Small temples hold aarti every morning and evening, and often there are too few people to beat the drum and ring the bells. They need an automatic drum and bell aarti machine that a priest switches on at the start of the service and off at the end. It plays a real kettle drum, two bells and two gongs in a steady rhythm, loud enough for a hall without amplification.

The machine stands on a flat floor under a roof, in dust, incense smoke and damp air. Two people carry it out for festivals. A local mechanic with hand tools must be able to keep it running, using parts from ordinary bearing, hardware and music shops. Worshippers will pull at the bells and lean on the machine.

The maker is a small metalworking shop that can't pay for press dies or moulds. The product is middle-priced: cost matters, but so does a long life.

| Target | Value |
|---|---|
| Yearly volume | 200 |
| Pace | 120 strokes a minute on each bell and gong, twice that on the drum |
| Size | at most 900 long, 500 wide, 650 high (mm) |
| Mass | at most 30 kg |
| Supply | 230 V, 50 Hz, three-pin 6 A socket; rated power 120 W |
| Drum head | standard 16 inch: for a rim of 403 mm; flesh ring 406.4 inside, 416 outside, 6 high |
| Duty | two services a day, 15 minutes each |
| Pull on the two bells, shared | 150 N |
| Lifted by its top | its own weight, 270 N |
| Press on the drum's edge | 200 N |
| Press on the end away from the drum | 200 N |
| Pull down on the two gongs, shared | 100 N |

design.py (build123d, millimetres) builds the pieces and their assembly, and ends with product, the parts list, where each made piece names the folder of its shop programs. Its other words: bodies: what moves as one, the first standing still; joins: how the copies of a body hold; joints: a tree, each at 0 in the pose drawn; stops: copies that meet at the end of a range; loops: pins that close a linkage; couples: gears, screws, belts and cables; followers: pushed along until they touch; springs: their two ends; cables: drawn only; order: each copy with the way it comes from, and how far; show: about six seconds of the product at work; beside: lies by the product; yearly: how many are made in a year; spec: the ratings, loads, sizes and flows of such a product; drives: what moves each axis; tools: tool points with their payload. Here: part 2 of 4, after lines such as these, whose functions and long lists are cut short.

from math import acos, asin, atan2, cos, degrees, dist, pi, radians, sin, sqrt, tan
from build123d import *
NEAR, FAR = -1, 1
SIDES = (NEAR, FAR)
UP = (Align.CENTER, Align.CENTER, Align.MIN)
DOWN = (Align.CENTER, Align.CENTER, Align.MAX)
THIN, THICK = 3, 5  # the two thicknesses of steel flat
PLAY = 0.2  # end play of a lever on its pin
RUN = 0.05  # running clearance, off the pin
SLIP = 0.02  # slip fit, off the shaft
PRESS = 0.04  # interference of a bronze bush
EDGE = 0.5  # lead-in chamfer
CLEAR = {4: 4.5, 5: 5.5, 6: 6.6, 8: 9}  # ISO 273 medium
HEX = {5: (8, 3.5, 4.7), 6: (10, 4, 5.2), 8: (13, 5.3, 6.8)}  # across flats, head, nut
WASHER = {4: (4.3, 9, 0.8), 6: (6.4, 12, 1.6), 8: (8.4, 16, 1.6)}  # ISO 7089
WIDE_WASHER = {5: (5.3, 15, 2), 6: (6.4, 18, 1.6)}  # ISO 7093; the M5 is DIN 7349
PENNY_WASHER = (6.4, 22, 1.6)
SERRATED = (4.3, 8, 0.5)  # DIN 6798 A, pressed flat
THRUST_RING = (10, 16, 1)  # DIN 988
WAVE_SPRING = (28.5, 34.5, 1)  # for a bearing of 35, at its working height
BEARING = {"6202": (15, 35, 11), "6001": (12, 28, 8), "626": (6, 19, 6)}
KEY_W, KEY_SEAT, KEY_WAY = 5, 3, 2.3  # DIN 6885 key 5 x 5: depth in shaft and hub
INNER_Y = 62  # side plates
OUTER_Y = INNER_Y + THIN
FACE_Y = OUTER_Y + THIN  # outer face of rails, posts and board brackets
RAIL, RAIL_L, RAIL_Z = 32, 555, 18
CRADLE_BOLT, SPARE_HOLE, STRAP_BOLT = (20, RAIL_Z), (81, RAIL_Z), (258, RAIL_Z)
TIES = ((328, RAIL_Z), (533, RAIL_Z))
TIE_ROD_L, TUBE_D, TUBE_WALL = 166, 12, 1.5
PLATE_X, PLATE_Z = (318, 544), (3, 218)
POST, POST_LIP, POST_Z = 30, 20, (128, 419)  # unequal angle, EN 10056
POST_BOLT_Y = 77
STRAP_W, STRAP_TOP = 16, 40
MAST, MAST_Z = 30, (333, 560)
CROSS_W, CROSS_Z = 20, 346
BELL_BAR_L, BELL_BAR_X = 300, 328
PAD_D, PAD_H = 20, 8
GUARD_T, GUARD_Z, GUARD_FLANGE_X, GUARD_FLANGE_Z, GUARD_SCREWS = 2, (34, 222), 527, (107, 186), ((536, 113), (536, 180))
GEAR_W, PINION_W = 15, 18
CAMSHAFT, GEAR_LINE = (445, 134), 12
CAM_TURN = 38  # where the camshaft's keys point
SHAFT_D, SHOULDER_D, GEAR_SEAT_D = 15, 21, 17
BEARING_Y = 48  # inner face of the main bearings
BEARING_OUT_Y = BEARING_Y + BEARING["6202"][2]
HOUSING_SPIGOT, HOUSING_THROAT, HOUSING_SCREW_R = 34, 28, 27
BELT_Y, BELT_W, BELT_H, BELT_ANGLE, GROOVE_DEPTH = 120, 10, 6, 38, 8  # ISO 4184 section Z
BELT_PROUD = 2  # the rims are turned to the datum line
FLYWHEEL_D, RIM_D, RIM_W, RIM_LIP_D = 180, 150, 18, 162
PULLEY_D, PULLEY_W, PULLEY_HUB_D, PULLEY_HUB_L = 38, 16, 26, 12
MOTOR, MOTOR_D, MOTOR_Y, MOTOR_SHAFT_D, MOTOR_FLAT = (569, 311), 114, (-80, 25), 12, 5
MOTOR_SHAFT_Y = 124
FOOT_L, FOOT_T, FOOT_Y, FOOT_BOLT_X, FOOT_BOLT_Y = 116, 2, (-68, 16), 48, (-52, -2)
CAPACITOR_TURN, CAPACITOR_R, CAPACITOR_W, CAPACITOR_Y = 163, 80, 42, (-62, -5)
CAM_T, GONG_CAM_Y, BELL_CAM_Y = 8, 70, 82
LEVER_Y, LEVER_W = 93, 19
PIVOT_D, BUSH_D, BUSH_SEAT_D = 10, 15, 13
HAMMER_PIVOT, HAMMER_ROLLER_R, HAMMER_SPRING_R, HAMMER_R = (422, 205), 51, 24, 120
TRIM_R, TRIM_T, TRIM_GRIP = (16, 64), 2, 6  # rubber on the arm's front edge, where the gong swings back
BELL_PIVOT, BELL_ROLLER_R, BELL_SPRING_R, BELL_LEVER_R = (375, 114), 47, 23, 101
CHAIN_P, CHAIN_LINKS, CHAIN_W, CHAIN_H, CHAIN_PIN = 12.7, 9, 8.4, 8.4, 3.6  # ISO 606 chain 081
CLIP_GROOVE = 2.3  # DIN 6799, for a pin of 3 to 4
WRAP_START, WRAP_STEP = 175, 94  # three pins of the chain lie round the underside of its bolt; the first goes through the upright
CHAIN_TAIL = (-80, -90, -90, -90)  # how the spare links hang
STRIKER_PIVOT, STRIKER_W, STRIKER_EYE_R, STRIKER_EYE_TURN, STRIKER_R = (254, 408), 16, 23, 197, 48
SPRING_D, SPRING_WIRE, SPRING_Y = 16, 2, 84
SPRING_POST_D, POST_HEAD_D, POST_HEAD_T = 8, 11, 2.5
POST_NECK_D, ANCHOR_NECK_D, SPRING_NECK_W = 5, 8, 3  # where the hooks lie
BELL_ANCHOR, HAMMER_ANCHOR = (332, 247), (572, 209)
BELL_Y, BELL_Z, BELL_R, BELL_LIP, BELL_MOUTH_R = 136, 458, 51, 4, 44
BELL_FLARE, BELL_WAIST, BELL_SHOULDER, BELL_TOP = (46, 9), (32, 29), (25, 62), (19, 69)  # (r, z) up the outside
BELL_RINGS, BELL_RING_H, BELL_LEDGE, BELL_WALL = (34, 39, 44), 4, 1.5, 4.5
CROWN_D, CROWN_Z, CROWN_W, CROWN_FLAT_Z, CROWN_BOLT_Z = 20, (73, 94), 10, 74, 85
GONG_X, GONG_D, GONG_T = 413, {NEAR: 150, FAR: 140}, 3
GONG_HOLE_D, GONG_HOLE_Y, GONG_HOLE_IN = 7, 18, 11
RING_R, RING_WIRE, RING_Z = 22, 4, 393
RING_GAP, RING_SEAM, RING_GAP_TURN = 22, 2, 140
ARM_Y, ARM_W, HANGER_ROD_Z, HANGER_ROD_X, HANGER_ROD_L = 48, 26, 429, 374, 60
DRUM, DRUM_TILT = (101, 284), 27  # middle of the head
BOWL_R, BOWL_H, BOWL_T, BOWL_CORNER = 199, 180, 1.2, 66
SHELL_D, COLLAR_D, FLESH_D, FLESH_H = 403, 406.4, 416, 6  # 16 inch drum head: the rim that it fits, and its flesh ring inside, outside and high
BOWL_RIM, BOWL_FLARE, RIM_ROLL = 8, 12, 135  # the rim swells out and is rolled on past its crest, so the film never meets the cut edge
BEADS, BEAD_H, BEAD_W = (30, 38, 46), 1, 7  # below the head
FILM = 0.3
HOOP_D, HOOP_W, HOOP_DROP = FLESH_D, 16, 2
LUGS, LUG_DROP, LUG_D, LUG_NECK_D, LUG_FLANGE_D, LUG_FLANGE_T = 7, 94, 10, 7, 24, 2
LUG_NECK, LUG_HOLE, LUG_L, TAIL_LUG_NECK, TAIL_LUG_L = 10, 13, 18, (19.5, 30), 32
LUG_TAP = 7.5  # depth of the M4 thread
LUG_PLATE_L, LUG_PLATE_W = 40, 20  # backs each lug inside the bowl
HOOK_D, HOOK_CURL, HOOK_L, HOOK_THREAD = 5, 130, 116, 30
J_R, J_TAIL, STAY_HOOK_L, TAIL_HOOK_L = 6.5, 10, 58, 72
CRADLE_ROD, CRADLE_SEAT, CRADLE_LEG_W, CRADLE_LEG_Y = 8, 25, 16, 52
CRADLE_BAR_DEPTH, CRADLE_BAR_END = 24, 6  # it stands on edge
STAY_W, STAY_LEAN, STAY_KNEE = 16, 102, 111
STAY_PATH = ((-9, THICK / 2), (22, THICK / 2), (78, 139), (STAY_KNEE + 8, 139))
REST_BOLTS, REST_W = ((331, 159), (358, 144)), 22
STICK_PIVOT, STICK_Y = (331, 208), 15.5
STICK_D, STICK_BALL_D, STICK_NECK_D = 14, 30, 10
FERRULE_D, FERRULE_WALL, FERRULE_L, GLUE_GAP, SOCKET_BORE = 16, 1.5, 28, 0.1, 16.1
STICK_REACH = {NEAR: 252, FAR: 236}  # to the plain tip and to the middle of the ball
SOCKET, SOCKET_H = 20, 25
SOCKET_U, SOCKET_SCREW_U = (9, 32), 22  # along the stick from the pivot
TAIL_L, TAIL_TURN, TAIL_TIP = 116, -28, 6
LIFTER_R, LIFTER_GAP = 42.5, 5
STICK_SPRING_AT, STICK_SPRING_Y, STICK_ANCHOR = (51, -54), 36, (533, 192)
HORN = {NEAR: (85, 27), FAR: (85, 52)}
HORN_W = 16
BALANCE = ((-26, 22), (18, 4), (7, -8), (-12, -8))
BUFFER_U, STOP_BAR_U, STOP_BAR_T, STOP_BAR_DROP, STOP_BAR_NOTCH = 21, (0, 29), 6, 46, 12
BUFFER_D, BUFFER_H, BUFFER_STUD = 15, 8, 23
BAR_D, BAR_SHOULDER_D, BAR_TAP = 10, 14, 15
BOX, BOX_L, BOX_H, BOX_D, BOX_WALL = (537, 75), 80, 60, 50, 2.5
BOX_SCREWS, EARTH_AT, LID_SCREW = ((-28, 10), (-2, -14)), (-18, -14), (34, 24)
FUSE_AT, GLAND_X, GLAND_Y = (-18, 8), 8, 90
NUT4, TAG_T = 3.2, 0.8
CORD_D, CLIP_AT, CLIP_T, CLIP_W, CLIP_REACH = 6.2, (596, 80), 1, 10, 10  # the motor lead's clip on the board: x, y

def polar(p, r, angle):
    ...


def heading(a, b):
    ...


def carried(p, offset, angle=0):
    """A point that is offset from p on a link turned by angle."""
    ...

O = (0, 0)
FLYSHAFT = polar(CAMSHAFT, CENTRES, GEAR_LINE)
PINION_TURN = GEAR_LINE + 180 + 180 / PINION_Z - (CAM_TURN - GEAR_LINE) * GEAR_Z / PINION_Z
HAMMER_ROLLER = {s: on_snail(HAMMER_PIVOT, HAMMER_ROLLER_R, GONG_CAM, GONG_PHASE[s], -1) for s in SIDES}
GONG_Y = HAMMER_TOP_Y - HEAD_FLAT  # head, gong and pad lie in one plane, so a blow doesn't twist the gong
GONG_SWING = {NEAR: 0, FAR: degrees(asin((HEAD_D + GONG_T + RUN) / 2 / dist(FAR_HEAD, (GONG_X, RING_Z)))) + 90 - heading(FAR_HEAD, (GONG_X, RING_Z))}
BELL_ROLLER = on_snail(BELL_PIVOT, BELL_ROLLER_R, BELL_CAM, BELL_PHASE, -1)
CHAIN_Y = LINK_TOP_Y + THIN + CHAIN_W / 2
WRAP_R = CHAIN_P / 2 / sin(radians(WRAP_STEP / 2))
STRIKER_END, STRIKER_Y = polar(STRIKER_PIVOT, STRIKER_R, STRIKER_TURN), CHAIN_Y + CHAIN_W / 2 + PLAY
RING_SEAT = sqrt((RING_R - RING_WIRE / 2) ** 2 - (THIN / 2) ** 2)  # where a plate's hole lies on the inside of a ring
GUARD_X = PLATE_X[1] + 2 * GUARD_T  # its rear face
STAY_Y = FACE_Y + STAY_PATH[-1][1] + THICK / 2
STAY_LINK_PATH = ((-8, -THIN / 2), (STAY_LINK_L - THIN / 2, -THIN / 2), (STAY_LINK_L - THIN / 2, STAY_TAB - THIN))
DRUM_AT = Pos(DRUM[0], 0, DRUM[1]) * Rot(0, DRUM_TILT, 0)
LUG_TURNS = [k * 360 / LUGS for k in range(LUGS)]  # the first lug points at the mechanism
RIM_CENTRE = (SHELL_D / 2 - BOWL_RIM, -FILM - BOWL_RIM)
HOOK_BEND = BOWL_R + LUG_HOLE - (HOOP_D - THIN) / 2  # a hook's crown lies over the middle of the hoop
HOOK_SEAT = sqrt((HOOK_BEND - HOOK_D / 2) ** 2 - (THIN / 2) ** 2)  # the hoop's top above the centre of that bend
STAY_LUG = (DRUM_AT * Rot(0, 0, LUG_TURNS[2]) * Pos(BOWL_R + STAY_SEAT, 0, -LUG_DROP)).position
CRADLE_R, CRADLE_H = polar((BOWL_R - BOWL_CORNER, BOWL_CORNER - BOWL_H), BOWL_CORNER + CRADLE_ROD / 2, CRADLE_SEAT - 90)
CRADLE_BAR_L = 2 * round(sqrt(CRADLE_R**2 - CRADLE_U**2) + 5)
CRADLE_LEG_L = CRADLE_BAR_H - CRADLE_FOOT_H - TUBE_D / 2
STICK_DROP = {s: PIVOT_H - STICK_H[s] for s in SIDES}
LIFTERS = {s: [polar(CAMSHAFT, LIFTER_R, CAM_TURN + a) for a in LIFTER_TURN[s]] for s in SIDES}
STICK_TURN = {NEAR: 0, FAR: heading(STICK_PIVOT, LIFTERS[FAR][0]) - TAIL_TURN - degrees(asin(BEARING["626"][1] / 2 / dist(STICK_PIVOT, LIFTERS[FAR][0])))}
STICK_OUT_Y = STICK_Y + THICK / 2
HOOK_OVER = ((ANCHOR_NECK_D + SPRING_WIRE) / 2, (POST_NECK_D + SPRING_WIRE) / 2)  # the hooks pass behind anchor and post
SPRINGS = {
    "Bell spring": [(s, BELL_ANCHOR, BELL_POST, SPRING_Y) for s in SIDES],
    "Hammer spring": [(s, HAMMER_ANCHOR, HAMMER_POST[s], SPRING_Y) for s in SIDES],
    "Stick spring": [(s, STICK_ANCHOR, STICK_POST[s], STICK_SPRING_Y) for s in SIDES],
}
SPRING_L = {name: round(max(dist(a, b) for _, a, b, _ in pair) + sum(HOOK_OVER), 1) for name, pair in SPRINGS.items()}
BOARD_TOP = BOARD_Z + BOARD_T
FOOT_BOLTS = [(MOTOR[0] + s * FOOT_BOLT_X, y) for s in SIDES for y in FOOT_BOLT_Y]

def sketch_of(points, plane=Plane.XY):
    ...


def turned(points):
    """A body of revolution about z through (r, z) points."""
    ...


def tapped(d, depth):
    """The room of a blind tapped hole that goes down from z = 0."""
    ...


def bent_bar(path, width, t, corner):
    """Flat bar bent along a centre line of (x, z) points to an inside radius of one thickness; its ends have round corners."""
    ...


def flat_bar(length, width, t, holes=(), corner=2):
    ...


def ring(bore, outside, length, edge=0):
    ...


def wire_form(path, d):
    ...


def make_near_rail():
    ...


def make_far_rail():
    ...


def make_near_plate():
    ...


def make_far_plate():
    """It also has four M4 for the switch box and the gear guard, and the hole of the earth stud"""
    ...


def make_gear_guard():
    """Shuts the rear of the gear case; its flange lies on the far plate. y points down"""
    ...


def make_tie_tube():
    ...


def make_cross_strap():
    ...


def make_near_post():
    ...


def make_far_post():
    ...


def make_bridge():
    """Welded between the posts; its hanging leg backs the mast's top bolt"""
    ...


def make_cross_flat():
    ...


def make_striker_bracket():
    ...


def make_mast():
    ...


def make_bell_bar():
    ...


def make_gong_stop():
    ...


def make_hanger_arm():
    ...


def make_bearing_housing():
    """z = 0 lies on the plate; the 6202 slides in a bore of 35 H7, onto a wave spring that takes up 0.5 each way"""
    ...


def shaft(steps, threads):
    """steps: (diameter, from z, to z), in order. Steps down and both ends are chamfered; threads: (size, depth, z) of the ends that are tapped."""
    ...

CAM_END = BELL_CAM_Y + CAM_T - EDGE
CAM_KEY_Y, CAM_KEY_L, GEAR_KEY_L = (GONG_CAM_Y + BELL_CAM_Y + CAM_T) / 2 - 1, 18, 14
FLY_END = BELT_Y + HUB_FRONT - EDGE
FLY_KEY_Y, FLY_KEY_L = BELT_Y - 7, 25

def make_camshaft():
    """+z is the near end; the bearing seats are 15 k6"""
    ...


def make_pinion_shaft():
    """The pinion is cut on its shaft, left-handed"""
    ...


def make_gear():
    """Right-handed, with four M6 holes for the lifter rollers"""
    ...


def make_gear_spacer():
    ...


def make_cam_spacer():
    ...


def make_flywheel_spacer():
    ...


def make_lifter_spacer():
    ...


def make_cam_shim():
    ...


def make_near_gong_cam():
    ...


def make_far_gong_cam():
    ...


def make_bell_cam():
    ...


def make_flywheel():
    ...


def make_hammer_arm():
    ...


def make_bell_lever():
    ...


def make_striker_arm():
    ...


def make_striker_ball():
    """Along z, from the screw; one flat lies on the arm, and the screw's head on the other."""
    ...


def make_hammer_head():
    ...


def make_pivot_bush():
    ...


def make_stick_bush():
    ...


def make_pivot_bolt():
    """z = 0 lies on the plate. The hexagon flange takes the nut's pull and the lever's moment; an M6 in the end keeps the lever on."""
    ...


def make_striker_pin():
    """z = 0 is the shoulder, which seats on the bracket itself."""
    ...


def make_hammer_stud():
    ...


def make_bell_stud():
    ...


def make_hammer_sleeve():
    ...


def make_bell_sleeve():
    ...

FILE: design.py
def spring_post(reach):
    """Pressed into its lever up to the head, at z = 0; the spring's hook lies in the groove at z = -reach."""
    seat, r, neck, w, head = (SPRING_POST_D + PRESS) / 2, SPRING_POST_D / 2 - 0.1, POST_NECK_D / 2, SPRING_NECK_W / 2, POST_HEAD_D / 2
    end = -reach - w - 2.5
    with BuildPart() as pin:
        add(turned([(0, POST_HEAD_T), (head, POST_HEAD_T), (head, 0), (seat, 0), (seat, -THICK), (r, -THICK - 1), (r, w - reach), (neck, w - reach),
                    (neck, -w - reach), (r, -w - reach), (r, end + EDGE), (r - EDGE, end), (0, end)]))
        fillet(pin.edges().filter_by(GeomType.CIRCLE).sort_by(Axis.Z)[-1], POST_HEAD_T - EDGE)
    return pin.part


def make_spring_post():
    return spring_post(LEVER_Y + THICK - SPRING_Y)


def make_stick_spring_post():
    return spring_post(STICK_SPRING_Y - STICK_OUT_Y + THICK)


ANCHOR_L = SPRING_Y + SPRING_NECK_W / 2 + 4 - FACE_Y


def make_anchor_sleeve():
    bore, r, neck = 3.1, 6, ANCHOR_NECK_D / 2
    a, b = (SPRING_Y - FACE_Y + s * SPRING_NECK_W / 2 for s in SIDES)
    return turned([(bore, 0), (r - 0.3, 0), (r, 0.3), (r, a), (neck, a), (neck, b), (r, b), (r, ANCHOR_L), (bore, ANCHOR_L)])


def coil_spring(name):
    """Along z, between the middles of the hooks' wire: a plain tube for the coils, and a band for the inner half of each hook."""
    length, mean = SPRING_L[name], SPRING_D - SPRING_WIRE
    with BuildPart() as spring:
        with BuildSketch(Plane.XZ):
            with Locations((0, length / 2)):
                SlotOverall(length, mean, rotation=90)
                SlotOverall(length - SPRING_WIRE, mean - SPRING_WIRE, rotation=90, mode=Mode.SUBTRACT)
        extrude(amount=SPRING_WIRE / 2, both=True)
        with Locations((0, 0, length / 2)):
            Cylinder(SPRING_D / 2, length - 2 * SPRING_D)
            Cylinder(SPRING_D / 2 - SPRING_WIRE, length - 2 * SPRING_D, mode=Mode.SUBTRACT)
    return spring.part


def make_bell_spring():
    return coil_spring("Bell spring")


def make_hammer_spring():
    return coil_spring("Hammer spring")


def make_stick_spring():
    return coil_spring("Stick spring")


# ---------------------------------------------------------------- sticks
def along_stick(u, drop):
    """A point u ahead of the stick pivot and drop below it, with the lever at rest."""
    return carried(O, (-u, -drop), -DRUM_TILT)


def stick_lever(side):
    """Seat for the socket, tail for the lifters, eye for the spring and horn for the balance plate"""
    drop, tip = STICK_DROP[side], polar(O, TAIL_L, TAIL_TURN)
    elbow = (HORN[side][0] - 38, 2)
    with BuildPart() as plate:
        with BuildSketch():
            add(sketch_of([O, along_stick(SOCKET_U[0], 0), along_stick(SOCKET_U[0], drop + SOCKET / 2 - 4), carried(STICK_SPRING_AT, (0, -10), -DRUM_TILT),
                           carried(tip, (-1, -TAIL_TIP), TAIL_TURN), tip]))
            Circle(12)
            with Locations(STICK_SPRING_AT):
                Circle(10)
            for a, b in ((O, elbow), (elbow, HORN[side])):
                SlotCenterPoint(((a[0] + b[0]) / 2, (a[1] + b[1]) / 2), b, HORN_W)
            with Locations(Pos(*along_stick(SOCKET_U[0], drop - (SOCKET_H - SOCKET) / 2)) * Rot(0, 0, 180 - DRUM_TILT)):
                Rectangle(SOCKET, SOCKET_H, align=(Align.MIN, Align.CENTER), mode=Mode.SUBTRACT)
        extrude(amount=THICK)
        for point, d in ((O, BUSH_SEAT_D), (STICK_SPRING_AT, SPRING_POST_D), (HORN[side], 5)):  # the last is M5
            with Locations(point):
                Hole(d / 2)
    return plate.part


def make_near_stick_lever():
    return stick_lever(NEAR)


def make_far_stick_lever():
    return stick_lever(FAR)


def make_stick_socket():
    """Flat bar along z; the M5 clamp screw comes from +x, through the thick wall, and bears on the stick's ferrule, which bottoms on the lever."""
    length = SOCKET_U[1] - SOCKET_U[0]
    with BuildPart() as socket:
        with Locations(((SOCKET_H - SOCKET) / 2, 0)):
            Box(SOCKET_H, SOCKET, length, align=UP)
        Hole(SOCKET_BORE / 2)
        with Locations(Plane.YZ * Pos(0, SOCKET_SCREW_U - SOCKET_U[0])):
            Cylinder(5 / 2, SOCKET, align=UP, mode=Mode.SUBTRACT)
    return socket.part


def make_balance_plate():
    with BuildPart() as plate:
        with BuildSketch() as outline:
            add(sketch_of(BALANCE[::-1]))
            fillet(outline.vertices(), 1.5)
            Circle(CLEAR[5] / 2, mode=Mode.SUBTRACT)
        extrude(amount=THICK)
    return plate.part


STICK_L = {s: STICK_REACH[s] - SOCKET_U[0] for s in SIDES}


def stick_butt():
    """(r, z) from the axis: the tenon that is glued into the ferrule."""
    r = (FERRULE_D - GLUE_GAP) / 2 - FERRULE_WALL
    return [(0, 0), (r - 1, 0), (r, 1), (r, FERRULE_L), (STICK_D / 2, FERRULE_L + 3)]


def make_stick_ferrule():
    return ring(FERRULE_D - 2 * FERRULE_WALL, FERRULE_D, FERRULE_L)


def make_plain_stick():
    with BuildPart() as stick:
        add(turned([*stick_butt(), (STICK_D / 2, STICK_L[NEAR]), (0, STICK_L[NEAR])]))
        fillet(stick.edges().filter_by(GeomType.CIRCLE).sort_by(Axis.Z)[-1], 3)
    return stick.part


def make_ball_stick():
    r, neck = STICK_D / 2, STICK_NECK_D / 2
    with BuildPart() as stick:
        add(turned([*stick_butt(), (r, STICK_L[FAR] / 2), (neck, STICK_L[FAR] - STICK_BALL_D / 2 - 5), (neck, STICK_L[FAR]), (0, STICK_L[FAR])]))
        with Locations((0, 0, STICK_L[FAR])):
            Sphere(STICK_BALL_D / 2)
        fillet(stick.edges().filter_by(GeomType.CIRCLE).filter_by(lambda e: e.is_closed).sort_by(Axis.Z)[-1], 4)
    return stick.part


def make_stick_shaft():
    mid, d = STICK_Y - THICK / 2 - PLAY / 2, BAR_D - RUN
    return shaft([(d, -INNER_Y, -mid), (BAR_SHOULDER_D, -mid, mid), (d, mid, INNER_Y)], [(6, BAR_TAP, -INNER_Y), (6, BAR_TAP, INNER_Y)])


def make_anchor_bar():
    """Ties the plates together and holds both stick springs"""
    with BuildPart() as bar:
        add(shaft([(TUBE_D, -INNER_Y, INNER_Y)], [(6, BAR_TAP, -INNER_Y), (6, BAR_TAP, INNER_Y)]))
        with Locations(*[(0, 0, s * STICK_SPRING_Y - SPRING_NECK_W / 2) for s in SIDES]):
            add(ring(ANCHOR_NECK_D, 2 * TUBE_D, SPRING_NECK_W), mode=Mode.SUBTRACT)
    return bar.part


def make_drum_rest():
    """Drawn along the head's slope from its first bolt; the front end meets the hoop. Both holes are M6."""
    u, h = carried(O, (REST_BOLTS[0][0] - DRUM[0], REST_BOLTS[0][1] - DRUM[1]), DRUM_TILT)
    second = carried(O, (REST_BOLTS[1][0] - REST_BOLTS[0][0], REST_BOLTS[1][1] - REST_BOLTS[0][1]), DRUM_TILT)
    front, back = sqrt((HOOP_D / 2) ** 2 - (INNER_Y - THICK) ** 2) - u, second[0] + 10
    with BuildPart() as arm:
        with BuildSketch():
            with Locations(((front + back) / 2, 0)):
                RectangleRounded(back - front, REST_W, 2)
            with Locations(O, second):
                Circle(6 / 2, mode=Mode.SUBTRACT)
        extrude(amount=THICK)
    return arm.part


def make_stop_bar():
    """Two M6 for the buffers, whose studs set the sticks' rest gap; the notch passes the first tension hook"""
    with BuildPart() as bar:
        with BuildSketch():
            with Locations((0, BUFFER_U - sum(STOP_BAR_U) / 2)):
                RectangleRounded(2 * (INNER_Y - THICK), STOP_BAR_U[1] - STOP_BAR_U[0], 1)
            with Locations((0, BUFFER_U - STOP_BAR_U[1])):
                RectangleRounded(STOP_BAR_NOTCH, 2 * STOP_BAR_NOTCH, STOP_BAR_NOTCH / 3, mode=Mode.SUBTRACT)
            with Locations(*[(s * STICK_Y, 0) for s in SIDES]):
                Circle(6 / 2, mode=Mode.SUBTRACT)
        extrude(amount=STOP_BAR_T)
    return bar.part


# ---------------------------------------------------------------- bells and gongs
def bell_section(stock=0, rim=0):
    """Half section; the casting has stock more on the outside, and a rim under the lip."""
    out = lambda p, up=0.5: (p[0] + stock, p[1] + up * stock)
    slope = (BELL_SHOULDER[0] - BELL_WAIST[0]) / (BELL_SHOULDER[1] - BELL_WAIST[1])
    side = lambda z: BELL_WAIST[0] + slope * (z - BELL_WAIST[1])
    rings = [] if stock else [p for z in BELL_RINGS for p in ((side(z), z), (side(z + BELL_RING_H), z + 0.5), (side(z + BELL_RING_H), z + BELL_RING_H))]
    ledge = lambda p: [] if stock else [(p[0] - BELL_LEDGE, p[1] + 0.3), (p[0] - BELL_LEDGE, p[1] + BELL_LEDGE)]  # turned rings at lip, shoulder and top
    flank = [out(BELL_WAIST), *rings, out(BELL_SHOULDER), *ledge(BELL_SHOULDER)]
    crown, draft = CROWN_D / 2 + stock, 0.6 * stock
    waist, shoulder = (BELL_WAIST[0] - BELL_WALL, BELL_WAIST[1] - 1), (BELL_SHOULDER[0] - BELL_WALL, BELL_SHOULDER[1] - 2)
    top = (BELL_TOP[0] - BELL_WALL, BELL_TOP[1] - BELL_WALL)
    with BuildSketch(Plane.XZ) as section:
        with BuildLine():
            Polyline((BELL_MOUTH_R + draft / 3, -rim), (BELL_R + stock + draft / 3, -rim), out((BELL_R, BELL_LIP)), *ledge((BELL_R, BELL_LIP)), out(BELL_FLARE))
            RadiusArc(out(BELL_FLARE), out(BELL_WAIST), 44)
            Polyline(*flank)
            RadiusArc(flank[-1], out(BELL_TOP, 1), -10)
            Polyline(out(BELL_TOP, 1), *ledge(BELL_TOP), (crown + draft, CROWN_Z[0] + stock), (crown, CROWN_Z[1] - 2), (crown - 2, CROWN_Z[1] + stock), (0, CROWN_Z[1] + stock), (0, top[1] + 2), top)
            RadiusArc(top, shoulder, 8)
            Line(shoulder, waist)
            RadiusArc(waist, (BELL_MOUTH_R, 0), -66)
            if stock:
                Line((BELL_MOUTH_R, 0), (BELL_MOUTH_R + draft / 3, -rim))
        make_face()
        if stock:
            fillet(section.vertices().sort_by_distance((crown + draft, CROWN_Z[0] + stock))[0], 3)
    return section.sketch


def make_bell():
    with BuildPart() as bell:
        revolve(bell_section(), Axis.Z)
        with Locations(*[(s * (CROWN_W + CROWN_D) / 2, 0, CROWN_FLAT_Z) for s in SIDES]):
            Box(CROWN_D, CROWN_D, 2 * CROWN_D, align=UP, mode=Mode.SUBTRACT)
        with Locations(Plane.YZ * Pos(0, CROWN_BOLT_Z)):
            Hole(8 / 2)  # M8
    return bell.part


def gong_hole_z(side):
    return sqrt((GONG_D[side] / 2 - GONG_HOLE_IN) ** 2 - GONG_HOLE_Y**2)


def gong(side):
    with BuildPart() as disc:
        Cylinder(GONG_D[side] / 2, GONG_T, align=UP)
        with Locations(*[(s * GONG_HOLE_Y, gong_hole_z(side)) for s in SIDES]):
            Hole(GONG_HOLE_D / 2)
    return disc.part


def make_large_gong():
    return gong(NEAR)


def make_small_gong():
    return gong(FAR)


def gong_ring(gap):
    """The same length of wire, with a gap of so many degrees toward +x."""
    return wire_form(Edge.make_circle(RING_R * (360 - RING_SEAM) / (360 - gap), start_angle=gap / 2, end_angle=360 - gap / 2), RING_WIRE)


def make_gong_ring():
    """Pinched shut once hanger and gong are in it."""
    return gong_ring(RING_SEAM)


# ---------------------------------------------------------------- drum; z = 0 is the top of the head
def bowl_line(inset):
    """The bowl's wall from the axis to the rim, inset from its outside."""
    r, heel = BOWL_R - inset, (BOWL_R - BOWL_CORNER, BOWL_CORNER - BOWL_H)
    swell = degrees(acos((BOWL_R + BOWL_FLARE - RIM_CENTRE[0]) / (BOWL_FLARE + BOWL_RIM)))
    flare = polar(RIM_CENTRE, BOWL_FLARE + BOWL_RIM, -swell)
    bead_r = (BEAD_W**2 / 16 + BEAD_H**2 / 4) / BEAD_H
    turn = degrees(asin(BEAD_W / 4 / bead_r))
    with BuildLine() as wall:
        Line((0, inset - BOWL_H), (heel[0], inset - BOWL_H))
        last = CenterArc(heel, BOWL_CORNER - inset, -90, 90) @ 1
        for drop in sorted(BEADS, reverse=True):
            Line(last, (r, -drop - BEAD_W / 2))
            CenterArc((BOWL_R + bead_r, -drop - BEAD_W / 2), bead_r + inset, 180, -turn)
            CenterArc((BOWL_R + BEAD_H - bead_r, -drop), bead_r - inset, -turn, 2 * turn)
            last = CenterArc((BOWL_R + bead_r, -drop + BEAD_W / 2), bead_r + inset, 180 + turn, -turn) @ 1
        Line(last, (r, flare[1]))
        CenterArc(flare, BOWL_FLARE + inset, 180, -swell)
        CenterArc(RIM_CENTRE, BOWL_RIM - inset, -swell, swell + RIM_ROLL)
    return wall.line


def make_drum_bowl():
    outside, inside = bowl_line(0), bowl_line(BOWL_T)
    with BuildPart() as bowl:
        with BuildSketch(Plane.XZ):
            with BuildLine():
                add([*outside.edges(), *inside.edges()])
                Line((0, -BOWL_H), (0, BOWL_T - BOWL_H))
                Line(*[polar(RIM_CENTRE, BOWL_RIM - inset, RIM_ROLL) for inset in (0, BOWL_T)])
            make_face()
        revolve(axis=Axis.Z)
        with Locations(*[Rot(0, 0, a) * Pos(BOWL_R, 0, -LUG_DROP) * Rot(0, 90, 0) for a in LUG_TURNS]):
            Cylinder(CLEAR[4] / 2, 6 * BOWL_T, mode=Mode.SUBTRACT)
    return bowl.part


def make_drum_head():
    """Polyester film, drawn over the rim and down to its flesh ring."""
    bore, outside, top = COLLAR_D / 2, FLESH_D / 2, -HOOP_DROP - HOOP_W
    leave = heading(RIM_CENTRE, (bore, top)) + degrees(acos(BOWL_RIM / dist(RIM_CENTRE, (bore, top))))
    under, over = (polar(RIM_CENTRE, r, leave) for r in (BOWL_RIM, BOWL_RIM + FILM))
    with BuildPart() as head:
        with BuildSketch(Plane.XZ):
            with BuildLine():
                Polyline((RIM_CENTRE[0], -FILM), (0, -FILM), O, (RIM_CENTRE[0], 0))
                for r in (BOWL_RIM, BOWL_RIM + FILM):
                    CenterArc(RIM_CENTRE, r, leave, 90 - leave)
                Polyline(over, (bore + FILM, top), (outside, top), (outside, top - FLESH_H), (bore, top - FLESH_H), (bore, top), under)
            make_face()
        revolve(axis=Axis.Z)
    return head.part


def make_hoop():
    return ring(HOOP_D - 2 * THIN, HOOP_D, HOOP_W)


def lug(length, neck):
    """Along z from the bowl; the hook passes through along x."""
    r, n = LUG_D / 2, LUG_NECK_D / 2
    foot = [(0, 0), (LUG_FLANGE_D / 2, 0), (LUG_FLANGE_D / 2, LUG_FLANGE_T - EDGE), (r, LUG_FLANGE_T)] + ([(r, neck[0])] if neck[0] > LUG_FLANGE_T else [])
    with BuildPart() as stud:
        add(turned([*foot, (n, neck[0]), (n, neck[1]), (r, neck[1]), (r, length - EDGE), (r - EDGE, length), (0, length)]))
        with Locations(Rot(180, 0, 0)):
            add(tapped(4, LUG_TAP), mode=Mode.SUBTRACT)
        with Locations(Plane.YZ * Pos(0, LUG_HOLE)):
            Hole(CLEAR[5] / 2)
    return stud.part


def make_lug():
    return lug(LUG_L, (LUG_FLANGE_T, LUG_NECK))


def make_tail_lug():
    return lug(TAIL_LUG_L, TAIL_LUG_NECK)


def make_lug_plate():
    return flat_bar(LUG_PLATE_L, LUG_PLATE_W, THIN, [(0, 0, CLEAR[4])], 4)


def make_tension_hook():
    """The shank goes down z. The end curls toward -x over both edges of the hoop's top, at z = 0, and clears the film through 6 of tuning."""
    with BuildLine(Plane.XZ) as path:
        Line((0, -HOOK_L), (0, -HOOK_SEAT))
        CenterArc((-HOOK_BEND, -HOOK_SEAT), HOOK_BEND, 0, HOOK_CURL)
    return wire_form(path.wire(), HOOK_D)


def j_hook(length):
    """The shank goes down z; the bend curls over toward -x about z = 0."""
    with BuildLine(Plane.XZ) as path:
        Line((0, -length), O)
        CenterArc((-J_R, 0), J_R, 0, 180)
        Line((-2 * J_R, 0), (-2 * J_R, -J_TAIL))
    return wire_form(path.wire(), HOOK_D)


def make_stay_hook():
    return j_hook(STAY_HOOK_L)


def make_tail_hook():
    return j_hook(TAIL_HOOK_L)


def make_stay():
    with BuildPart() as stay:
        add(bent_bar(STAY_PATH, STAY_W, THICK, 7))
        Hole(CLEAR[8] / 2)
        with Locations((STAY_KNEE, 0, STAY_PATH[-1][1])):
            Cylinder(CLEAR[6] / 2, 2 * THICK, mode=Mode.SUBTRACT)
    return stay.part


def make_stay_link():
    """z = 0 lies on the stay, and the tab points toward the drum."""
    with BuildPart() as link:
        add(bent_bar(STAY_LINK_PATH, STAY_W, THIN, 7))
        Hole(CLEAR[6] / 2)
        with Locations(Plane.YZ * Pos(0, STAY_Y - STAY_LUG.Y)):
            Hole(CLEAR[5] / 2)
    return link.part


def make_cradle_ring():
    return wire_form(Edge.make_circle(CRADLE_R), CRADLE_ROD)


def make_cradle_bar():
    """y = 0 stands on the legs; it tapers from there to the ring"""
    foot, end = CRADLE_LEG_Y + CRADLE_LEG_W, CRADLE_BAR_L / 2
    half = [(foot, 0), (end, CRADLE_BAR_DEPTH - CRADLE_BAR_END), (end, CRADLE_BAR_DEPTH)]
    with BuildPart() as bar:
        with BuildSketch() as outline:
            add(sketch_of([*half, *[(-x, y) for x, y in half[::-1]]]))
            fillet(outline.vertices(), 1.5)
        extrude(amount=THICK)
    return bar.part


def make_cradle_leg():
    return flat_bar(CRADLE_LEG_L, CRADLE_LEG_W, THIN, corner=0.5)


def make_cradle_tube():
    return ring(TUBE_D - 2 * TUBE_WALL, TUBE_D, 2 * OUTER_Y)


# ---------------------------------------------------------------- bought parts
def hexagon(flats, height):
    with BuildPart() as body:
        with BuildSketch():
            RegularPolygon(flats / 2, 6, major_radius=False)
        extrude(amount=height)
        add(turned([(0, 0), (flats / 2, 0), (0.6 * flats, 0.08 * flats), (0.6 * flats, height - 0.08 * flats), (flats / 2, height), (0, height)]), mode=Mode.INTERSECT)
    return body.part


def shank(d, length):
    return turned([(0, 0), (d / 2, 0), (d / 2, 0.6 - length), (d / 2 - 0.6, -length), (0, -length)])


def make_hex_bolt(d, length):
    with BuildPart() as bolt:
        add(hexagon(*HEX[d][:2]))
        add(shank(d, length))
    return bolt.part


def make_flange_bolt():
    """DIN 6921 M6 x 12."""
    with BuildPart() as bolt:
        add(hexagon(HEX[6][0], 6.6))
        add(turned([(0, 0), (7.1, 0), (7.1, 1.1), (4.8, 2), (0, 2)]))
        add(shank(6, 12))
    return bolt.part


def make_socket_screw(d, length, head_d, head_h, key, dome=False):
    with BuildPart() as screw:
        Cylinder(head_d / 2, head_h, align=UP)
        fillet(screw.edges().filter_by(GeomType.CIRCLE).sort_by(Axis.Z)[-1], head_h - 0.4 if dome else EDGE)
        add(shank(d, length))
        with BuildSketch(Plane.XY.offset(head_h)):
            RegularPolygon(key / 2, 6, major_radius=False)
        extrude(amount=-0.6 * head_h, mode=Mode.SUBTRACT)
    return screw.part


def make_pan_screw(d, length, head_d, head_h):
    with BuildPart() as screw:
        Cylinder(head_d / 2, head_h, align=UP)
        fillet(screw.edges().filter_by(GeomType.CIRCLE).sort_by(Axis.Z)[-1], 0.5 * head_h)
        add(shank(d, length))
        with Locations(*[Pos(0, 0, head_h) * Rot(0, 0, a) for a in (0, 90)]):
            Box(d, 0.2 * d, head_h, mode=Mode.SUBTRACT)
    return screw.part


def make_nut(d, collar=0, size=None):
    flats, _, height = size or HEX[d]
    with BuildPart() as nut:
        add(hexagon(flats, height))
        if collar:
            Cylinder(0.46 * flats, height + collar, align=UP)
        Hole(d / 2)
    return nut.part


def make_rod(d, length):
    with BuildPart() as rod:
        Cylinder(d / 2, length, align=DOWN)
        chamfer(rod.edges().filter_by(GeomType.CIRCLE), 0.6)
    return rod.part


def make_bearing(name, outer):
    bore, outside, width = BEARING[name]
    split = bore + 0.32 * (outside - bore)
    return ring(split + 0.5, outside, width, 0.3) if outer else ring(bore, split, width)


def make_key(length):
    with BuildPart() as key:
        with BuildSketch(Plane.YZ):
            SlotOverall(length, KEY_W, rotation=90)
        extrude(amount=KEY_W)
    return key.part


def make_e_clip():
    with BuildPart() as clip:
        add(ring(CLIP_GROOVE, 6, 0.6))
        Box(4, 1.9, 2, align=(Align.MIN, Align.CENTER, Align.CENTER), mode=Mode.SUBTRACT)
    return clip.part


def make_buffer():
    with BuildPart() as buffer:
        Cylinder(BUFFER_D / 2, BUFFER_H, align=UP)
        add(shank(6, BUFFER_STUD))
    return buffer.part


def make_pad():
    return turned([(0, 0), (PAD_D / 2, 0), (0.42 * PAD_D, -PAD_H), (0, -PAD_H)])


def make_edge_trim():
    """Rubber channel along x; the bar's edge lies on y = 0, and the channel grips it toward -y."""
    with BuildPart() as trim:
        with BuildSketch(Plane.YZ):
            with Locations(((TRIM_T - TRIM_GRIP) / 2, 0)):
                RectangleRounded(TRIM_GRIP + TRIM_T, THICK + TRIM_T, TRIM_T / 3)
            Rectangle(TRIM_GRIP, THICK, align=(Align.MAX, Align.CENTER), mode=Mode.SUBTRACT)
        extrude(amount=TRIM_R[1] - TRIM_R[0])
    return trim.part


def make_cord_clip():
    """P-clip round a cord that runs along y; z = 0 lies on the board."""
    r = CORD_D / 2 + CLIP_T
    with BuildPart() as clip:
        with BuildSketch(Plane.XZ):
            Rectangle(CLIP_REACH + CLIP_W / 2, 2 * CLIP_T, align=Align.MIN)
            with Locations((0, r)):
                Circle(r)
                Circle(CORD_D / 2, mode=Mode.SUBTRACT)
        extrude(amount=CLIP_W / 2, both=True)
        with Locations((CLIP_REACH, 0)):
            Hole(1.6)
    return clip.part


def make_nail():
    with BuildPart() as nail:
        Cylinder(3, 2, align=UP)
        fillet(nail.edges().filter_by(GeomType.CIRCLE).sort_by(Axis.Z)[-1], 1.8)
        Cylinder(0.8, 16, align=DOWN)
    return nail.part


def chain(pins, first_outer):
    """Roller chain through its pins' centres, about z = 0."""
    r = CHAIN_H / 2
    with BuildSketch() as plate:
        with Locations(O, (CHAIN_P, 0)):
            Circle(r)
        Rectangle(CHAIN_P, 1.3 * r, align=(Align.MIN, Align.CENTER))
    with BuildPart() as links:
        for k, (a, b) in enumerate(zip(pins, pins[1:])):
            outer = (k % 2 == 0) == first_outer
            for z in (-3.8, 2.8) if outer else (-2.7, 1.7):
                extrude(Pos(*a, z) * Rot(0, 0, heading(a, b)) * plate.sketch, 1)
            with Locations(a, b):
                if outer:
                    Cylinder(CHAIN_PIN / 2, CHAIN_W)
                else:
                    Cylinder(r - 0.4, 3.4)
    return links.part


def make_chain():
    """The running length: an inner link at each end, and a headed, extended pin for the striker at its top."""
    top, groove = (CHAIN_P * CHAIN_LINKS, 0), STRIKER_Y + THICK + PLAY - CHAIN_Y
    with BuildPart() as links:
        add(chain([(k * CHAIN_P, 0) for k in range(CHAIN_LINKS + 1)], False))
        Hole(CHAIN_PIN / 2 + 0.05)
        with Locations(top):
            Cylinder(CHAIN_PIN / 2, groove + 2, align=UP)
            with Locations((0, 0, -2.7)):
                Cylinder(3, 1, align=DOWN)
            with Locations((0, 0, groove)):
                add(ring(CLIP_GROOVE, 5, 0.65), mode=Mode.SUBTRACT)
    return links.part


def make_chain_end(side):
    """About the chain's bolt; the first pin is extended into the upright."""
    pins = [polar(O, WRAP_R, WRAP_START + k * WRAP_STEP) for k in range(3)]
    for turn in CHAIN_TAIL:
        pins.append(polar(pins[-1], CHAIN_P, turn))
    with BuildPart() as links:
        add(chain(pins, True))
        with Locations(Pos(*pins[0], side * (CHAIN_W - 1) / 2) * Rot(90 - 90 * side, 0, 0)):
            Cylinder(2.5, 0.5, align=UP)
            Cylinder(CHAIN_PIN / 2, THIN + 0.5, align=UP)
    return links.part


def make_belt():
    """About the flywheel's axis, with the motor along +x."""
    span, big, small = dist(FLYSHAFT, MOTOR), FLYWHEEL_D / 2 + BELT_PROUD, PULLEY_D / 2 + BELT_PROUD
    a, narrow = degrees(acos((big - small) / span)), BELT_W / 2 - BELT_H * tan(radians(BELT_ANGLE / 2))
    with BuildLine() as path:
        Line(polar(O, big, -a), polar((span, 0), small, -a))
        CenterArc((span, 0), small, -a, 2 * a)
        Line(polar((span, 0), small, a), polar(O, big, a))
        CenterArc(O, big, a, 360 - 2 * a)
    across = Plane((*polar(O, big, -a), 0), x_dir=(*polar(O, 1, -a), 0), z_dir=(*polar(O, 1, 90 - a), 0))
    section = sketch_of([(0, -BELT_W / 2), (0, BELT_W / 2), (-BELT_H, narrow), (-BELT_H, -narrow)], across)
    with BuildPart() as belt:
        sweep(section, path.wire())
    return belt.part


MOTOR_L = MOTOR_Y[1] - MOTOR_Y[0]
MOTOR_LEAD = (CLIP_AT[0] - MOTOR[0], -13)  # grommet in the rear shield

def make_motor_body():
    """z = 0 is the drive end shield, the shaft points to +z."""
    r = MOTOR_D / 2
    with BuildPart() as body:
        Cylinder(r, MOTOR_L, align=DOWN)
        fillet(body.edges().filter_by(GeomType.CIRCLE), 7)
        with Locations((0, 0, -MOTOR_L / 2)):
            Cylinder(19, MOTOR_L + 14)  # bearing bosses
        add(turned([(0, -8), (17, -8), (17, -3), (r - 5, -3), (r - 5, -30), (30, -30), (30, 30 - MOTOR_L), (r - 5, 30 - MOTOR_L), (r - 5, 3 - MOTOR_L),
                    (17, 3 - MOTOR_L), (17, 8 - MOTOR_L), (0, 8 - MOTOR_L)]), mode=Mode.SUBTRACT)
        with Locations((0, 0, -MOTOR_L)):
            Cylinder(MOTOR_SHAFT_D / 2 + RUN, 2 * MOTOR_L, align=UP, mode=Mode.SUBTRACT)
        with BuildSketch(Plane.XY.offset(1), Plane.XY.offset(5 - MOTOR_L)):
            for k in range(6):
                SlotArc(Edge.make_circle(44, start_angle=60 * k + 16, end_angle=60 * k + 44), 7)  # vents
            with PolarLocations(30, 4, 20):
                SlotOverall(14, 6, rotation=90)
        extrude(amount=-6, mode=Mode.SUBTRACT)
        with Locations((*MOTOR_LEAD, -MOTOR_L)):
            Cylinder(6, 6, align=DOWN)
        with Locations((0, 0, -24), (0, 0, 23 - MOTOR_L)):
            add(ring(MOTOR_D - 1.6, MOTOR_D + 2, 1), mode=Mode.SUBTRACT)  # seams of the end shields
    return body.part


def make_motor_rotor():
    tip = MOTOR_SHAFT_Y + MOTOR_Y[0]
    with BuildPart() as rotor:
        add(shaft([(MOTOR_SHAFT_D - SLIP, PLAY - MOTOR_L, 8 + PLAY - MOTOR_L), (16, 8 + PLAY - MOTOR_L, 30 - MOTOR_L), (59, 30 - MOTOR_L, -30),
                   (16, -30, -8 - PLAY), (MOTOR_SHAFT_D - SLIP, -8 - PLAY, tip)], []))
        with Locations((MOTOR_FLAT, 0, tip)):
            Box(4, MOTOR_SHAFT_D, 28, align=(Align.MIN, Align.CENTER, Align.MAX), mode=Mode.SUBTRACT)
    return rotor.part


def make_motor_foot():
    """Pressed saddle with four slots."""
    high, length = MOTOR[1] - BOARD_TOP, FOOT_Y[1] - FOOT_Y[0]
    with BuildPart() as foot:
        with BuildSketch():
            RectangleRounded(FOOT_L, length, 5)
            with Locations(*[(x - MOTOR[0], y - sum(FOOT_Y) / 2) for x, y in FOOT_BOLTS]):
                SlotOverall(14, CLEAR[6], mode=Mode.SUBTRACT)
        extrude(amount=FOOT_T)
        with BuildSketch(Plane.XZ.offset(length / 2 - FOOT_T), Plane.XZ.offset(-length / 2)):
            Trapezoid(FOOT_L - 30, 26, 65, align=(Align.CENTER, Align.MIN))
            with Locations((0, high)):
                Circle(MOTOR_D / 2, mode=Mode.SUBTRACT)
        extrude(amount=FOOT_T)
    return foot.part


def make_capacitor_cover():
    with BuildPart() as cover:
        with BuildSketch():
            with Locations((CAPACITOR_R / 2, 0)):
                RectangleRounded(CAPACITOR_R, CAPACITOR_W, 17)
        extrude(amount=CAPACITOR_Y[1] - CAPACITOR_Y[0])
        fillet(cover.faces().filter_by(Axis.Z).edges(), 4)
        Hole(MOTOR_D / 2)
    return cover.part


def make_switch_box():
    """z = 0 lies on the far plate; x points forward, y up."""
    deep = BOX_D - BOX_WALL
    with BuildPart() as box:
        with BuildSketch():
            RectangleRounded(BOX_L, BOX_H, 4)
        extrude(amount=deep)
        with BuildSketch(Plane.XY.offset(BOX_WALL)):
            RectangleRounded(BOX_L - 2 * BOX_WALL, BOX_H - 2 * BOX_WALL, 2)
            with GridLocations(2 * LID_SCREW[0], 2 * LID_SCREW[1], 2, 2):
                Circle(4.5, mode=Mode.SUBTRACT)
        extrude(amount=deep, mode=Mode.SUBTRACT)
        with Locations((0, 0, deep)), GridLocations(2 * LID_SCREW[0], 2 * LID_SCREW[1], 2, 2):
            Hole(1.1, 12)
        with Locations(*[(-x, y) for x, y in BOX_SCREWS]):
            Hole(CLEAR[4] / 2)
        with Locations((-EARTH_AT[0], EARTH_AT[1])):
            Hole(16 / 2)  # the earth nuts tighten on the plate, not on plastic
        with Locations(*[Pos(-GLAND_X, s * BOX_H / 2, GLAND_Y - OUTER_Y) * Rot(-90 * s, 0, 0) for s in SIDES]):
            Hole(12 / 2, BOX_WALL + 0.1)
        with Locations((-BOX_L / 2, 0, GLAND_Y - OUTER_Y)):
            Box(4 * BOX_WALL, 13, 19, mode=Mode.SUBTRACT)  # for the switch
    return box.part


def make_box_lid():
    with BuildPart() as lid:
        with BuildSketch():
            RectangleRounded(BOX_L, BOX_H, 4)
            with GridLocations(2 * LID_SCREW[0], 2 * LID_SCREW[1], 2, 2):
                Circle(1.6, mode=Mode.SUBTRACT)
            with Locations((-FUSE_AT[0], FUSE_AT[1])):
                Circle(12 / 2, mode=Mode.SUBTRACT)
        extrude(amount=BOX_WALL)
    return lid.part


def make_switch():
    """Double-pole snap-in rocker with four tabs."""
    with BuildPart() as switch:
        Box(21, 15, 2, align=UP)
        Box(19, 13, 11, align=DOWN)
        extrude(sketch_of([(-10, -BOX_WALL), (10, -BOX_WALL), (9.5, -8), (-9.5, -8)], Plane.XZ), 3, both=True)  # barbs
        extrude(sketch_of([(-8, 2), (8, 2), (8, 5), (0, 3), (-8, 2.5)], Plane.XZ), 5, both=True)
        with Locations((0, 0, -11)), GridLocations(8, 8, 2, 2):
            Box(0.8, 4.8, 6, align=DOWN)
    return switch.part


def make_fuse_holder():
    with BuildPart() as holder:
        add(turned([(0, 9), (5.5, 9), (6, 3), (7.5, 3), (7.5, 0), (6, 0), (6, -9), (5, -9), (5, -19), (0, -19)]))
        with Locations((-3, 0, -19), (3, 0, -19)):
            Box(0.8, 2.8, 5, align=DOWN)
    return holder.part


def make_gland():
    with BuildPart() as gland:
        add(hexagon(15, 3.5))
        add(turned([(0, -8), (6, -8), (6, 5.5), (8.3, 5.5), (8.3, 17), (6, 22), (0, 22)]))
        Hole(3.3)
    return gland.part


def make_earth_tag():
    with BuildPart() as tag:
        with BuildSketch():
            Circle(4)
            Rectangle(4, 11, align=(Align.CENTER, Align.MIN))
            Circle(2.15, mode=Mode.SUBTRACT)
        extrude(amount=TAG_T)
    return tag.part


def make_plug():
    """Three-pin 6 A plug to IS 1293, lying on its back; the cord leaves toward +x."""
    with BuildPart() as plug:
        with BuildSketch():
            RectangleRounded(42, 38, 12)
        extrude(amount=18)
        with Locations((8, -9.5, 18), (8, 9.5, 18)):
            Cylinder(2.55, 16, align=UP)
        with Locations((-12, 0, 18)):
            Cylinder(3.5, 20, align=UP)
    return plug.part


# ---------------------------------------------------------------- places
def out(side, p, y, angle=0):
    """At p, y from the middle plane, with z pointing outward and x at angle."""
    return Location(Plane((p[0], side * y, p[1]), x_dir=(cos(radians(angle)), 0, sin(radians(angle))), z_dir=(0, side, 0)))


def inward(side, p, y, angle=0):
    return out(side, p, y, angle) * Rot(180, 0, 0)


def upright(side, p, y, t, angle=0):
    """A flat piece from y to y + t, the same way round on both sides."""
    return out(NEAR, p, y if side == NEAR else -y - t, angle)


def frame(origin, x, z):
    return Location(Plane(origin, x_dir=x, z_dir=z))


def pointing(side, p, y, angle):
    """z points along angle in the side view, x outward."""
    return frame((p[0], side * y, p[1]), (0, side, 0), (cos(radians(angle)), 0, sin(radians(angle))))


def forward(x, y, z):
    return frame((x, y, z), (0, 1, 0), (-1, 0, 0))


def rearward(x, y, z):
    return frame((x, y, z), (0, 1, 0), (1, 0, 0))


def hanging(x, y, z):
    return Pos(x, y, z) * Rot(180, 0, 0)


def on_stick(side, u, drop=None, turn=None):
    """On a stick lever: z along the stick, x square to the head."""
    turn = STICK_TURN[side] if turn is None else turn
    p = carried(STICK_PIVOT, along_stick(u, STICK_DROP[side] if drop is None else drop), turn)
    return pointing(side, p, STICK_Y, 180 - DRUM_TILT + turn) * Rot(0, 0, -90 * side)


def on_lug(turn, r):
    """z points out of the bowl, x down its wall."""
    return DRUM_AT * Rot(0, 0, turn) * Pos(r, 0, -LUG_DROP) * Rot(0, 90, 0)


def spring_ends(side, a, b, y):
    angle = heading(a, b)
    return [(p[0], side * y, p[1]) for p in (polar(a, -HOOK_OVER[0], angle), polar(b, HOOK_OVER[1], angle))]


def spring_place(name, side, a, b, y):
    angle = heading(a, b)
    return pointing(side, polar(a, (dist(a, b) + HOOK_OVER[1] - HOOK_OVER[0] - SPRING_L[name]) / 2, angle), y, angle) * Rot(0, 0, 90)


def gong_place(side):
    drop = RING_SEAT + GONG_HOLE_D / 2 + gong_hole_z(side) - RUN
    return Pos(GONG_X, side * GONG_Y, RING_Z) * Rot(0, GONG_SWING[side], 0) * rearward(-GONG_T / 2, 0, -drop)


def in_box(p, depth):
    return out(FAR, carried(BOX, p), OUTER_Y + depth, 180)


W6, W8 = WASHER[6][2], WASHER[8][2]
CAM_AT, FLY_AT = out(NEAR, CAMSHAFT, 0, CAM_TURN), out(NEAR, FLYSHAFT, 0, PINION_TURN)
MOTOR_AT = out(NEAR, MOTOR, -MOTOR_Y[0])
ROTOR_TURN = 200
SHAFTS = [(s, p) for p in (CAMSHAFT, FLYSHAFT) for s in SIDES]
SHAFT_ENDS = ((NEAR, CAMSHAFT, CAM_END), (FAR, CAMSHAFT, CAM_END), (NEAR, FLYSHAFT, FLY_END))
PIVOTS = [(s, p) for p in (HAMMER_PIVOT, BELL_PIVOT) for s in SIDES]
ANCHORS = [(s, p) for p in (HAMMER_ANCHOR, BELL_ANCHOR) for s in SIDES]
STUDS = [*HAMMER_ROLLER.items(), (NEAR, BELL_ROLLER), (FAR, BELL_ROLLER)]
ALL_LIFTERS = [(s, p) for s in SIDES for p in LIFTERS[s]]
PORTAL_BOLTS = [(y, z) for z in (CROSS_Z, STRIKER_PIVOT[1]) for y in (-POST_BOLT_Y, POST_BOLT_Y)]
RINGS = [s * GONG_Y + k * GONG_HOLE_Y for s in SIDES for k in SIDES]
GLANDS = [Pos(BOX[0] + GLAND_X, GLAND_Y, BOX[1] + s * BOX_H / 2) * Rot(90 - 90 * s, 0, 0) for s in SIDES]  # the cord from below, the motor lead upward
SWITCH_AT = rearward(BOX[0] + BOX_L / 2, GLAND_Y, BOX[1])
RAIL_NUTS = [(s, p, FACE_Y + THICK * (p == CRADLE_BOLT)) for p in (*TIES, CRADLE_BOLT, STRAP_BOLT) for s in SIDES]
STOP_BAR_AT = on_stick(NEAR, BUFFER_U, STOP_BAR_DROP, 0)

if __name__ == "__main__":
    m5x10, m5x12, m8x12, m8x16 = make_hex_bolt(5, 10), make_hex_bolt(5, 12), make_hex_bolt(8, 12), make_hex_bolt(8, 16)
    m6x12, m6x16, m6x20, m6x30, m6x35 = (make_hex_bolt(6, n) for n in (12, 16, 20, 30, 35))
    button_m5x10, cap_m6x20 = make_socket_screw(5, 10, 9.5, 2.75, 3, True), make_socket_screw(6, 20, 10, 6, 5)
    button_m6x12, button_m6x16, button_m6x30 = (make_socket_screw(6, n, 10.5, 3.3, 4, True) for n in (12, 16, 30))
    pan_m4x10, pan_m4x16 = (make_pan_screw(4, n, 8, 3.1) for n in (10, 16))
    nut4, nut5, nut6, nut8 = make_nut(4, size=(7, 0, NUT4)), make_nut(5), make_nut(6), make_nut(8)
    lock5, lock6, lock8, thin12 = make_nut(5, 1.5), make_nut(6, 1.8), make_nut(8, 2.4), make_nut(12, size=(15, 0, 3))
    washer4, washer8, penny6, serrated4 = ring(*WASHER[4]), ring(*WASHER[8]), ring(*PENNY_WASHER), ring(*SERRATED)
    wide5, wide6, thrust_ring, wave_spring = ring(*WIDE_WASHER[5]), ring(*WIDE_WASHER[6]), ring(*THRUST_RING), ring(*WAVE_SPRING)
    races = {(name, outer): make_bearing(name, outer) for name in BEARING for outer in (False, True)}
    housing, tie_tube, tie_rod, cam_spacer, cam_shim = make_bearing_housing(), make_tie_tube(), make_rod(8, TIE_ROD_L), make_cam_spacer(), make_cam_shim()
    bell_cam, cam_key, lifter_spacer, pivot_bolt, pivot_bush = make_bell_cam(), make_key(CAM_KEY_L), make_lifter_spacer(), make_pivot_bolt(), make_pivot_bush()
    hammer_arm, hammer_head, hammer_stud, hammer_sleeve = make_hammer_arm(), make_hammer_head(), make_hammer_stud(), make_hammer_sleeve()
    bell_lever, bell_stud, bell_sleeve, lever_post, anchor = make_bell_lever(), make_bell_stud(), make_bell_sleeve(), make_spring_post(), make_anchor_sleeve()
    striker_arm, striker_ball, striker_pin, links, flange_bolt = make_striker_arm(), make_striker_ball(), make_striker_pin(), make_chain(), make_flange_bolt()
    socket, stick_bush, stick_post, balance, buffer = make_stick_socket(), make_stick_bush(), make_stick_spring_post(), make_balance_plate(), make_buffer()
    springs = {name: coil_spring(name) for name in SPRINGS}
    bell, closed_ring, gong_stop, hanger_arm, hanger_rod, pad = make_bell(), make_gong_ring(), make_gong_stop(), make_hanger_arm(), make_rod(6, HANGER_ROD_L), make_pad()
    drum_lug, hook, long_nut, drum_rest, cradle_leg = make_lug(), make_tension_hook(), make_nut(5, size=(8, 0, 15)), make_drum_rest(), make_cradle_leg()
    stay, stay_link, stay_hook, nail, gland, e_clip = make_stay(), make_stay_link(), make_stay_hook(), make_nail(), make_gland(), make_e_clip()
    lid_screw, lug_plate, ferrule, trim = make_pan_screw(2.9, 9.5, 5.5, 2.4), make_lug_plate(), make_stick_ferrule(), make_edge_trim()

    assembly = Compound(children=[
        # frame
        frame((RAIL_L, -OUTER_Y, 0), (-1, 0, 0), (0, 0, 1)) * make_near_rail(),  # Near rail-1
        Pos(0, OUTER_Y, 0) * make_far_rail(),  # Far rail-1
        upright(NEAR, O, INNER_Y, THIN) * make_near_plate(),  # Near plate-1
        upright(FAR, O, INNER_Y, THIN) * make_far_plate(),  # Far plate-1
        *[out(FAR, p, -INNER_Y) * tie_tube for p in TIES],  # Tie tube
        *[out(NEAR, p, TIE_ROD_L / 2) * tie_rod for p in (*TIES, CRADLE_BOLT)],  # Tie rod
        *[out(s, p, y) * washer8 for s, p, y in RAIL_NUTS],  # Rail washer
        *[out(s, p, y + W8) * nut8 for s, p, y in RAIL_NUTS],  # Rail nut
        frame((STRAP_BOLT[0], 0, STRAP_TOP - THIN / 2), (0, 1, 0), (0, 0, -1)) * make_cross_strap(),  # Cross strap-1
        *[inward(s, STRAP_BOLT, INNER_Y) * m8x16 for s in SIDES],  # Strap bolt
        frame((PLATE_X[0], -OUTER_Y, POST_Z[0]), (0, 0, 1), (1, 0, 0)) * make_near_post(),  # Near post-1
        frame((PLATE_X[0], OUTER_Y, POST_Z[1]), (0, 0, -1), (1, 0, 0)) * make_far_post(),  # Far post-1
        frame((PLATE_X[0], -OUTER_Y, POST_Z[1]), (0, 1, 0), (0, 0, -1)) * make_bridge(),  # Bridge-1
        frame((PLATE_X[0] - THIN, 0, CROSS_Z), (0, 0, 1), (1, 0, 0)) * make_cross_flat(),  # Cross flat-1
        forward(PLATE_X[0] - THIN / 2, 0, STRIKER_PIVOT[1]) * make_striker_bracket(),  # Striker bracket-1
        *[forward(PLATE_X[0] - THIN, y, z) * m6x12 for y, z in PORTAL_BOLTS],  # Portal bolt
        *[rearward(PLATE_X[0] + THIN, y, z) * nut6 for y, z in PORTAL_BOLTS],  # Portal nut
        frame((PLATE_X[0] - THIN, -MAST / 2, MAST_Z[0]), (0, 0, 1), (-1, 0, 0)) * make_mast(),  # Mast-1
        frame((BELL_BAR_X, BELL_BAR_L / 2, MAST_Z[1] + THIN), (0, -1, 0), (0, 0, -1)) * make_bell_bar(),  # Bell bar-1
        forward(PLATE_X[0] - 2 * THIN, 0, CROSS_Z) * m6x12,  # Mast bolt-1
        forward(PLATE_X[0] - 2 * THIN, 0, STRIKER_PIVOT[1]) * m6x16,  # Top mast bolt-1
        *[rearward(PLATE_X[0] + x, 0, z) * nut6 for x, z in ((0, CROSS_Z), (THIN, STRIKER_PIVOT[1]))],  # Mast nut
        forward(GUARD_X, 0, sum(GUARD_Z) / 2) * make_gear_guard(),  # Gear guard-1
        *[out(FAR, p, OUTER_Y + GUARD_T) * pan_m4x10 for p in GUARD_SCREWS],  # Guard screw
        # shafts and bearings
        *[inward(s, p, INNER_Y) * housing for s, p in SHAFTS],  # Bearing housing
        *[out(s, carried(p, (0, k * HOUSING_SCREW_R)), OUTER_Y) * button_m5x10 for s, p in SHAFTS for k in SIDES],  # Housing screw
        *[out(s, p, BEARING_OUT_Y) * wave_spring for s, p in SHAFTS],  # Wave spring
        *[out(s, p, BEARING_Y) * races["6202", True] for s, p in SHAFTS],  # Main bearing outer
        *[out(s, p, BEARING_Y) * races["6202", False] for s, p in SHAFTS],  # Main bearing inner
        CAM_AT * make_camshaft(),  # Camshaft-1
        CAM_AT * make_gear(),  # Gear-1
        CAM_AT * Pos(GEAR_SEAT_D / 2 - KEY_SEAT, 0, 0) * make_key(GEAR_KEY_L),  # Gear key-1
        out(NEAR, CAMSHAFT, GEAR_W / 2) * make_gear_spacer(),  # Gear spacer-1
        *[out(s, p, GEAR_W / 2) * lifter_spacer for s, p in ALL_LIFTERS],  # Lifter spacer
        *[out(s, p, GEAR_W / 2 + LIFTER_GAP) * races["626", False] for s, p in ALL_LIFTERS],  # Lifter inner
        *[out(s, p, GEAR_W / 2 + LIFTER_GAP) * races["626", True] for s, p in ALL_LIFTERS],  # Lifter roller
        *[out(s, p, GEAR_W / 2 + LIFTER_GAP + BEARING["626"][2]) * cap_m6x20 for s, p in ALL_LIFTERS],  # Lifter screw
        *[out(s, CAMSHAFT, BEARING_OUT_Y) * cam_spacer for s in SIDES],  # Cam spacer
        *[CAM_AT * Pos(SHAFT_D / 2 - KEY_SEAT, 0, -s * CAM_KEY_Y) * cam_key for s in SIDES],  # Cam key
        upright(NEAR, CAMSHAFT, GONG_CAM_Y, CAM_T, CAM_TURN) * make_near_gong_cam(),  # Near gong cam-1
        upright(FAR, CAMSHAFT, GONG_CAM_Y, CAM_T, CAM_TURN) * make_far_gong_cam(),  # Far gong cam-1
        *[out(s, CAMSHAFT, GONG_CAM_Y + CAM_T, CAM_TURN) * cam_shim for s in SIDES],  # Cam shim
        *[upright(s, CAMSHAFT, BELL_CAM_Y, CAM_T, CAM_TURN) * bell_cam for s in SIDES],  # Bell cam
        FLY_AT * make_pinion_shaft(),  # Pinion shaft-1
        out(NEAR, FLYSHAFT, BEARING_OUT_Y) * make_flywheel_spacer(),  # Flywheel spacer-1
        FLY_AT * Pos(SHAFT_D / 2 - KEY_SEAT, 0, FLY_KEY_Y) * make_key(FLY_KEY_L),  # Flywheel key-1
        FLY_AT * Pos(0, 0, BELT_Y) * make_flywheel(),  # Flywheel-1
        *[out(s, p, y + EDGE) * penny6 for s, p, y in SHAFT_ENDS],  # End washer
        *[out(s, p, y + EDGE + W6) * button_m6x16 for s, p, y in SHAFT_ENDS],  # End bolt
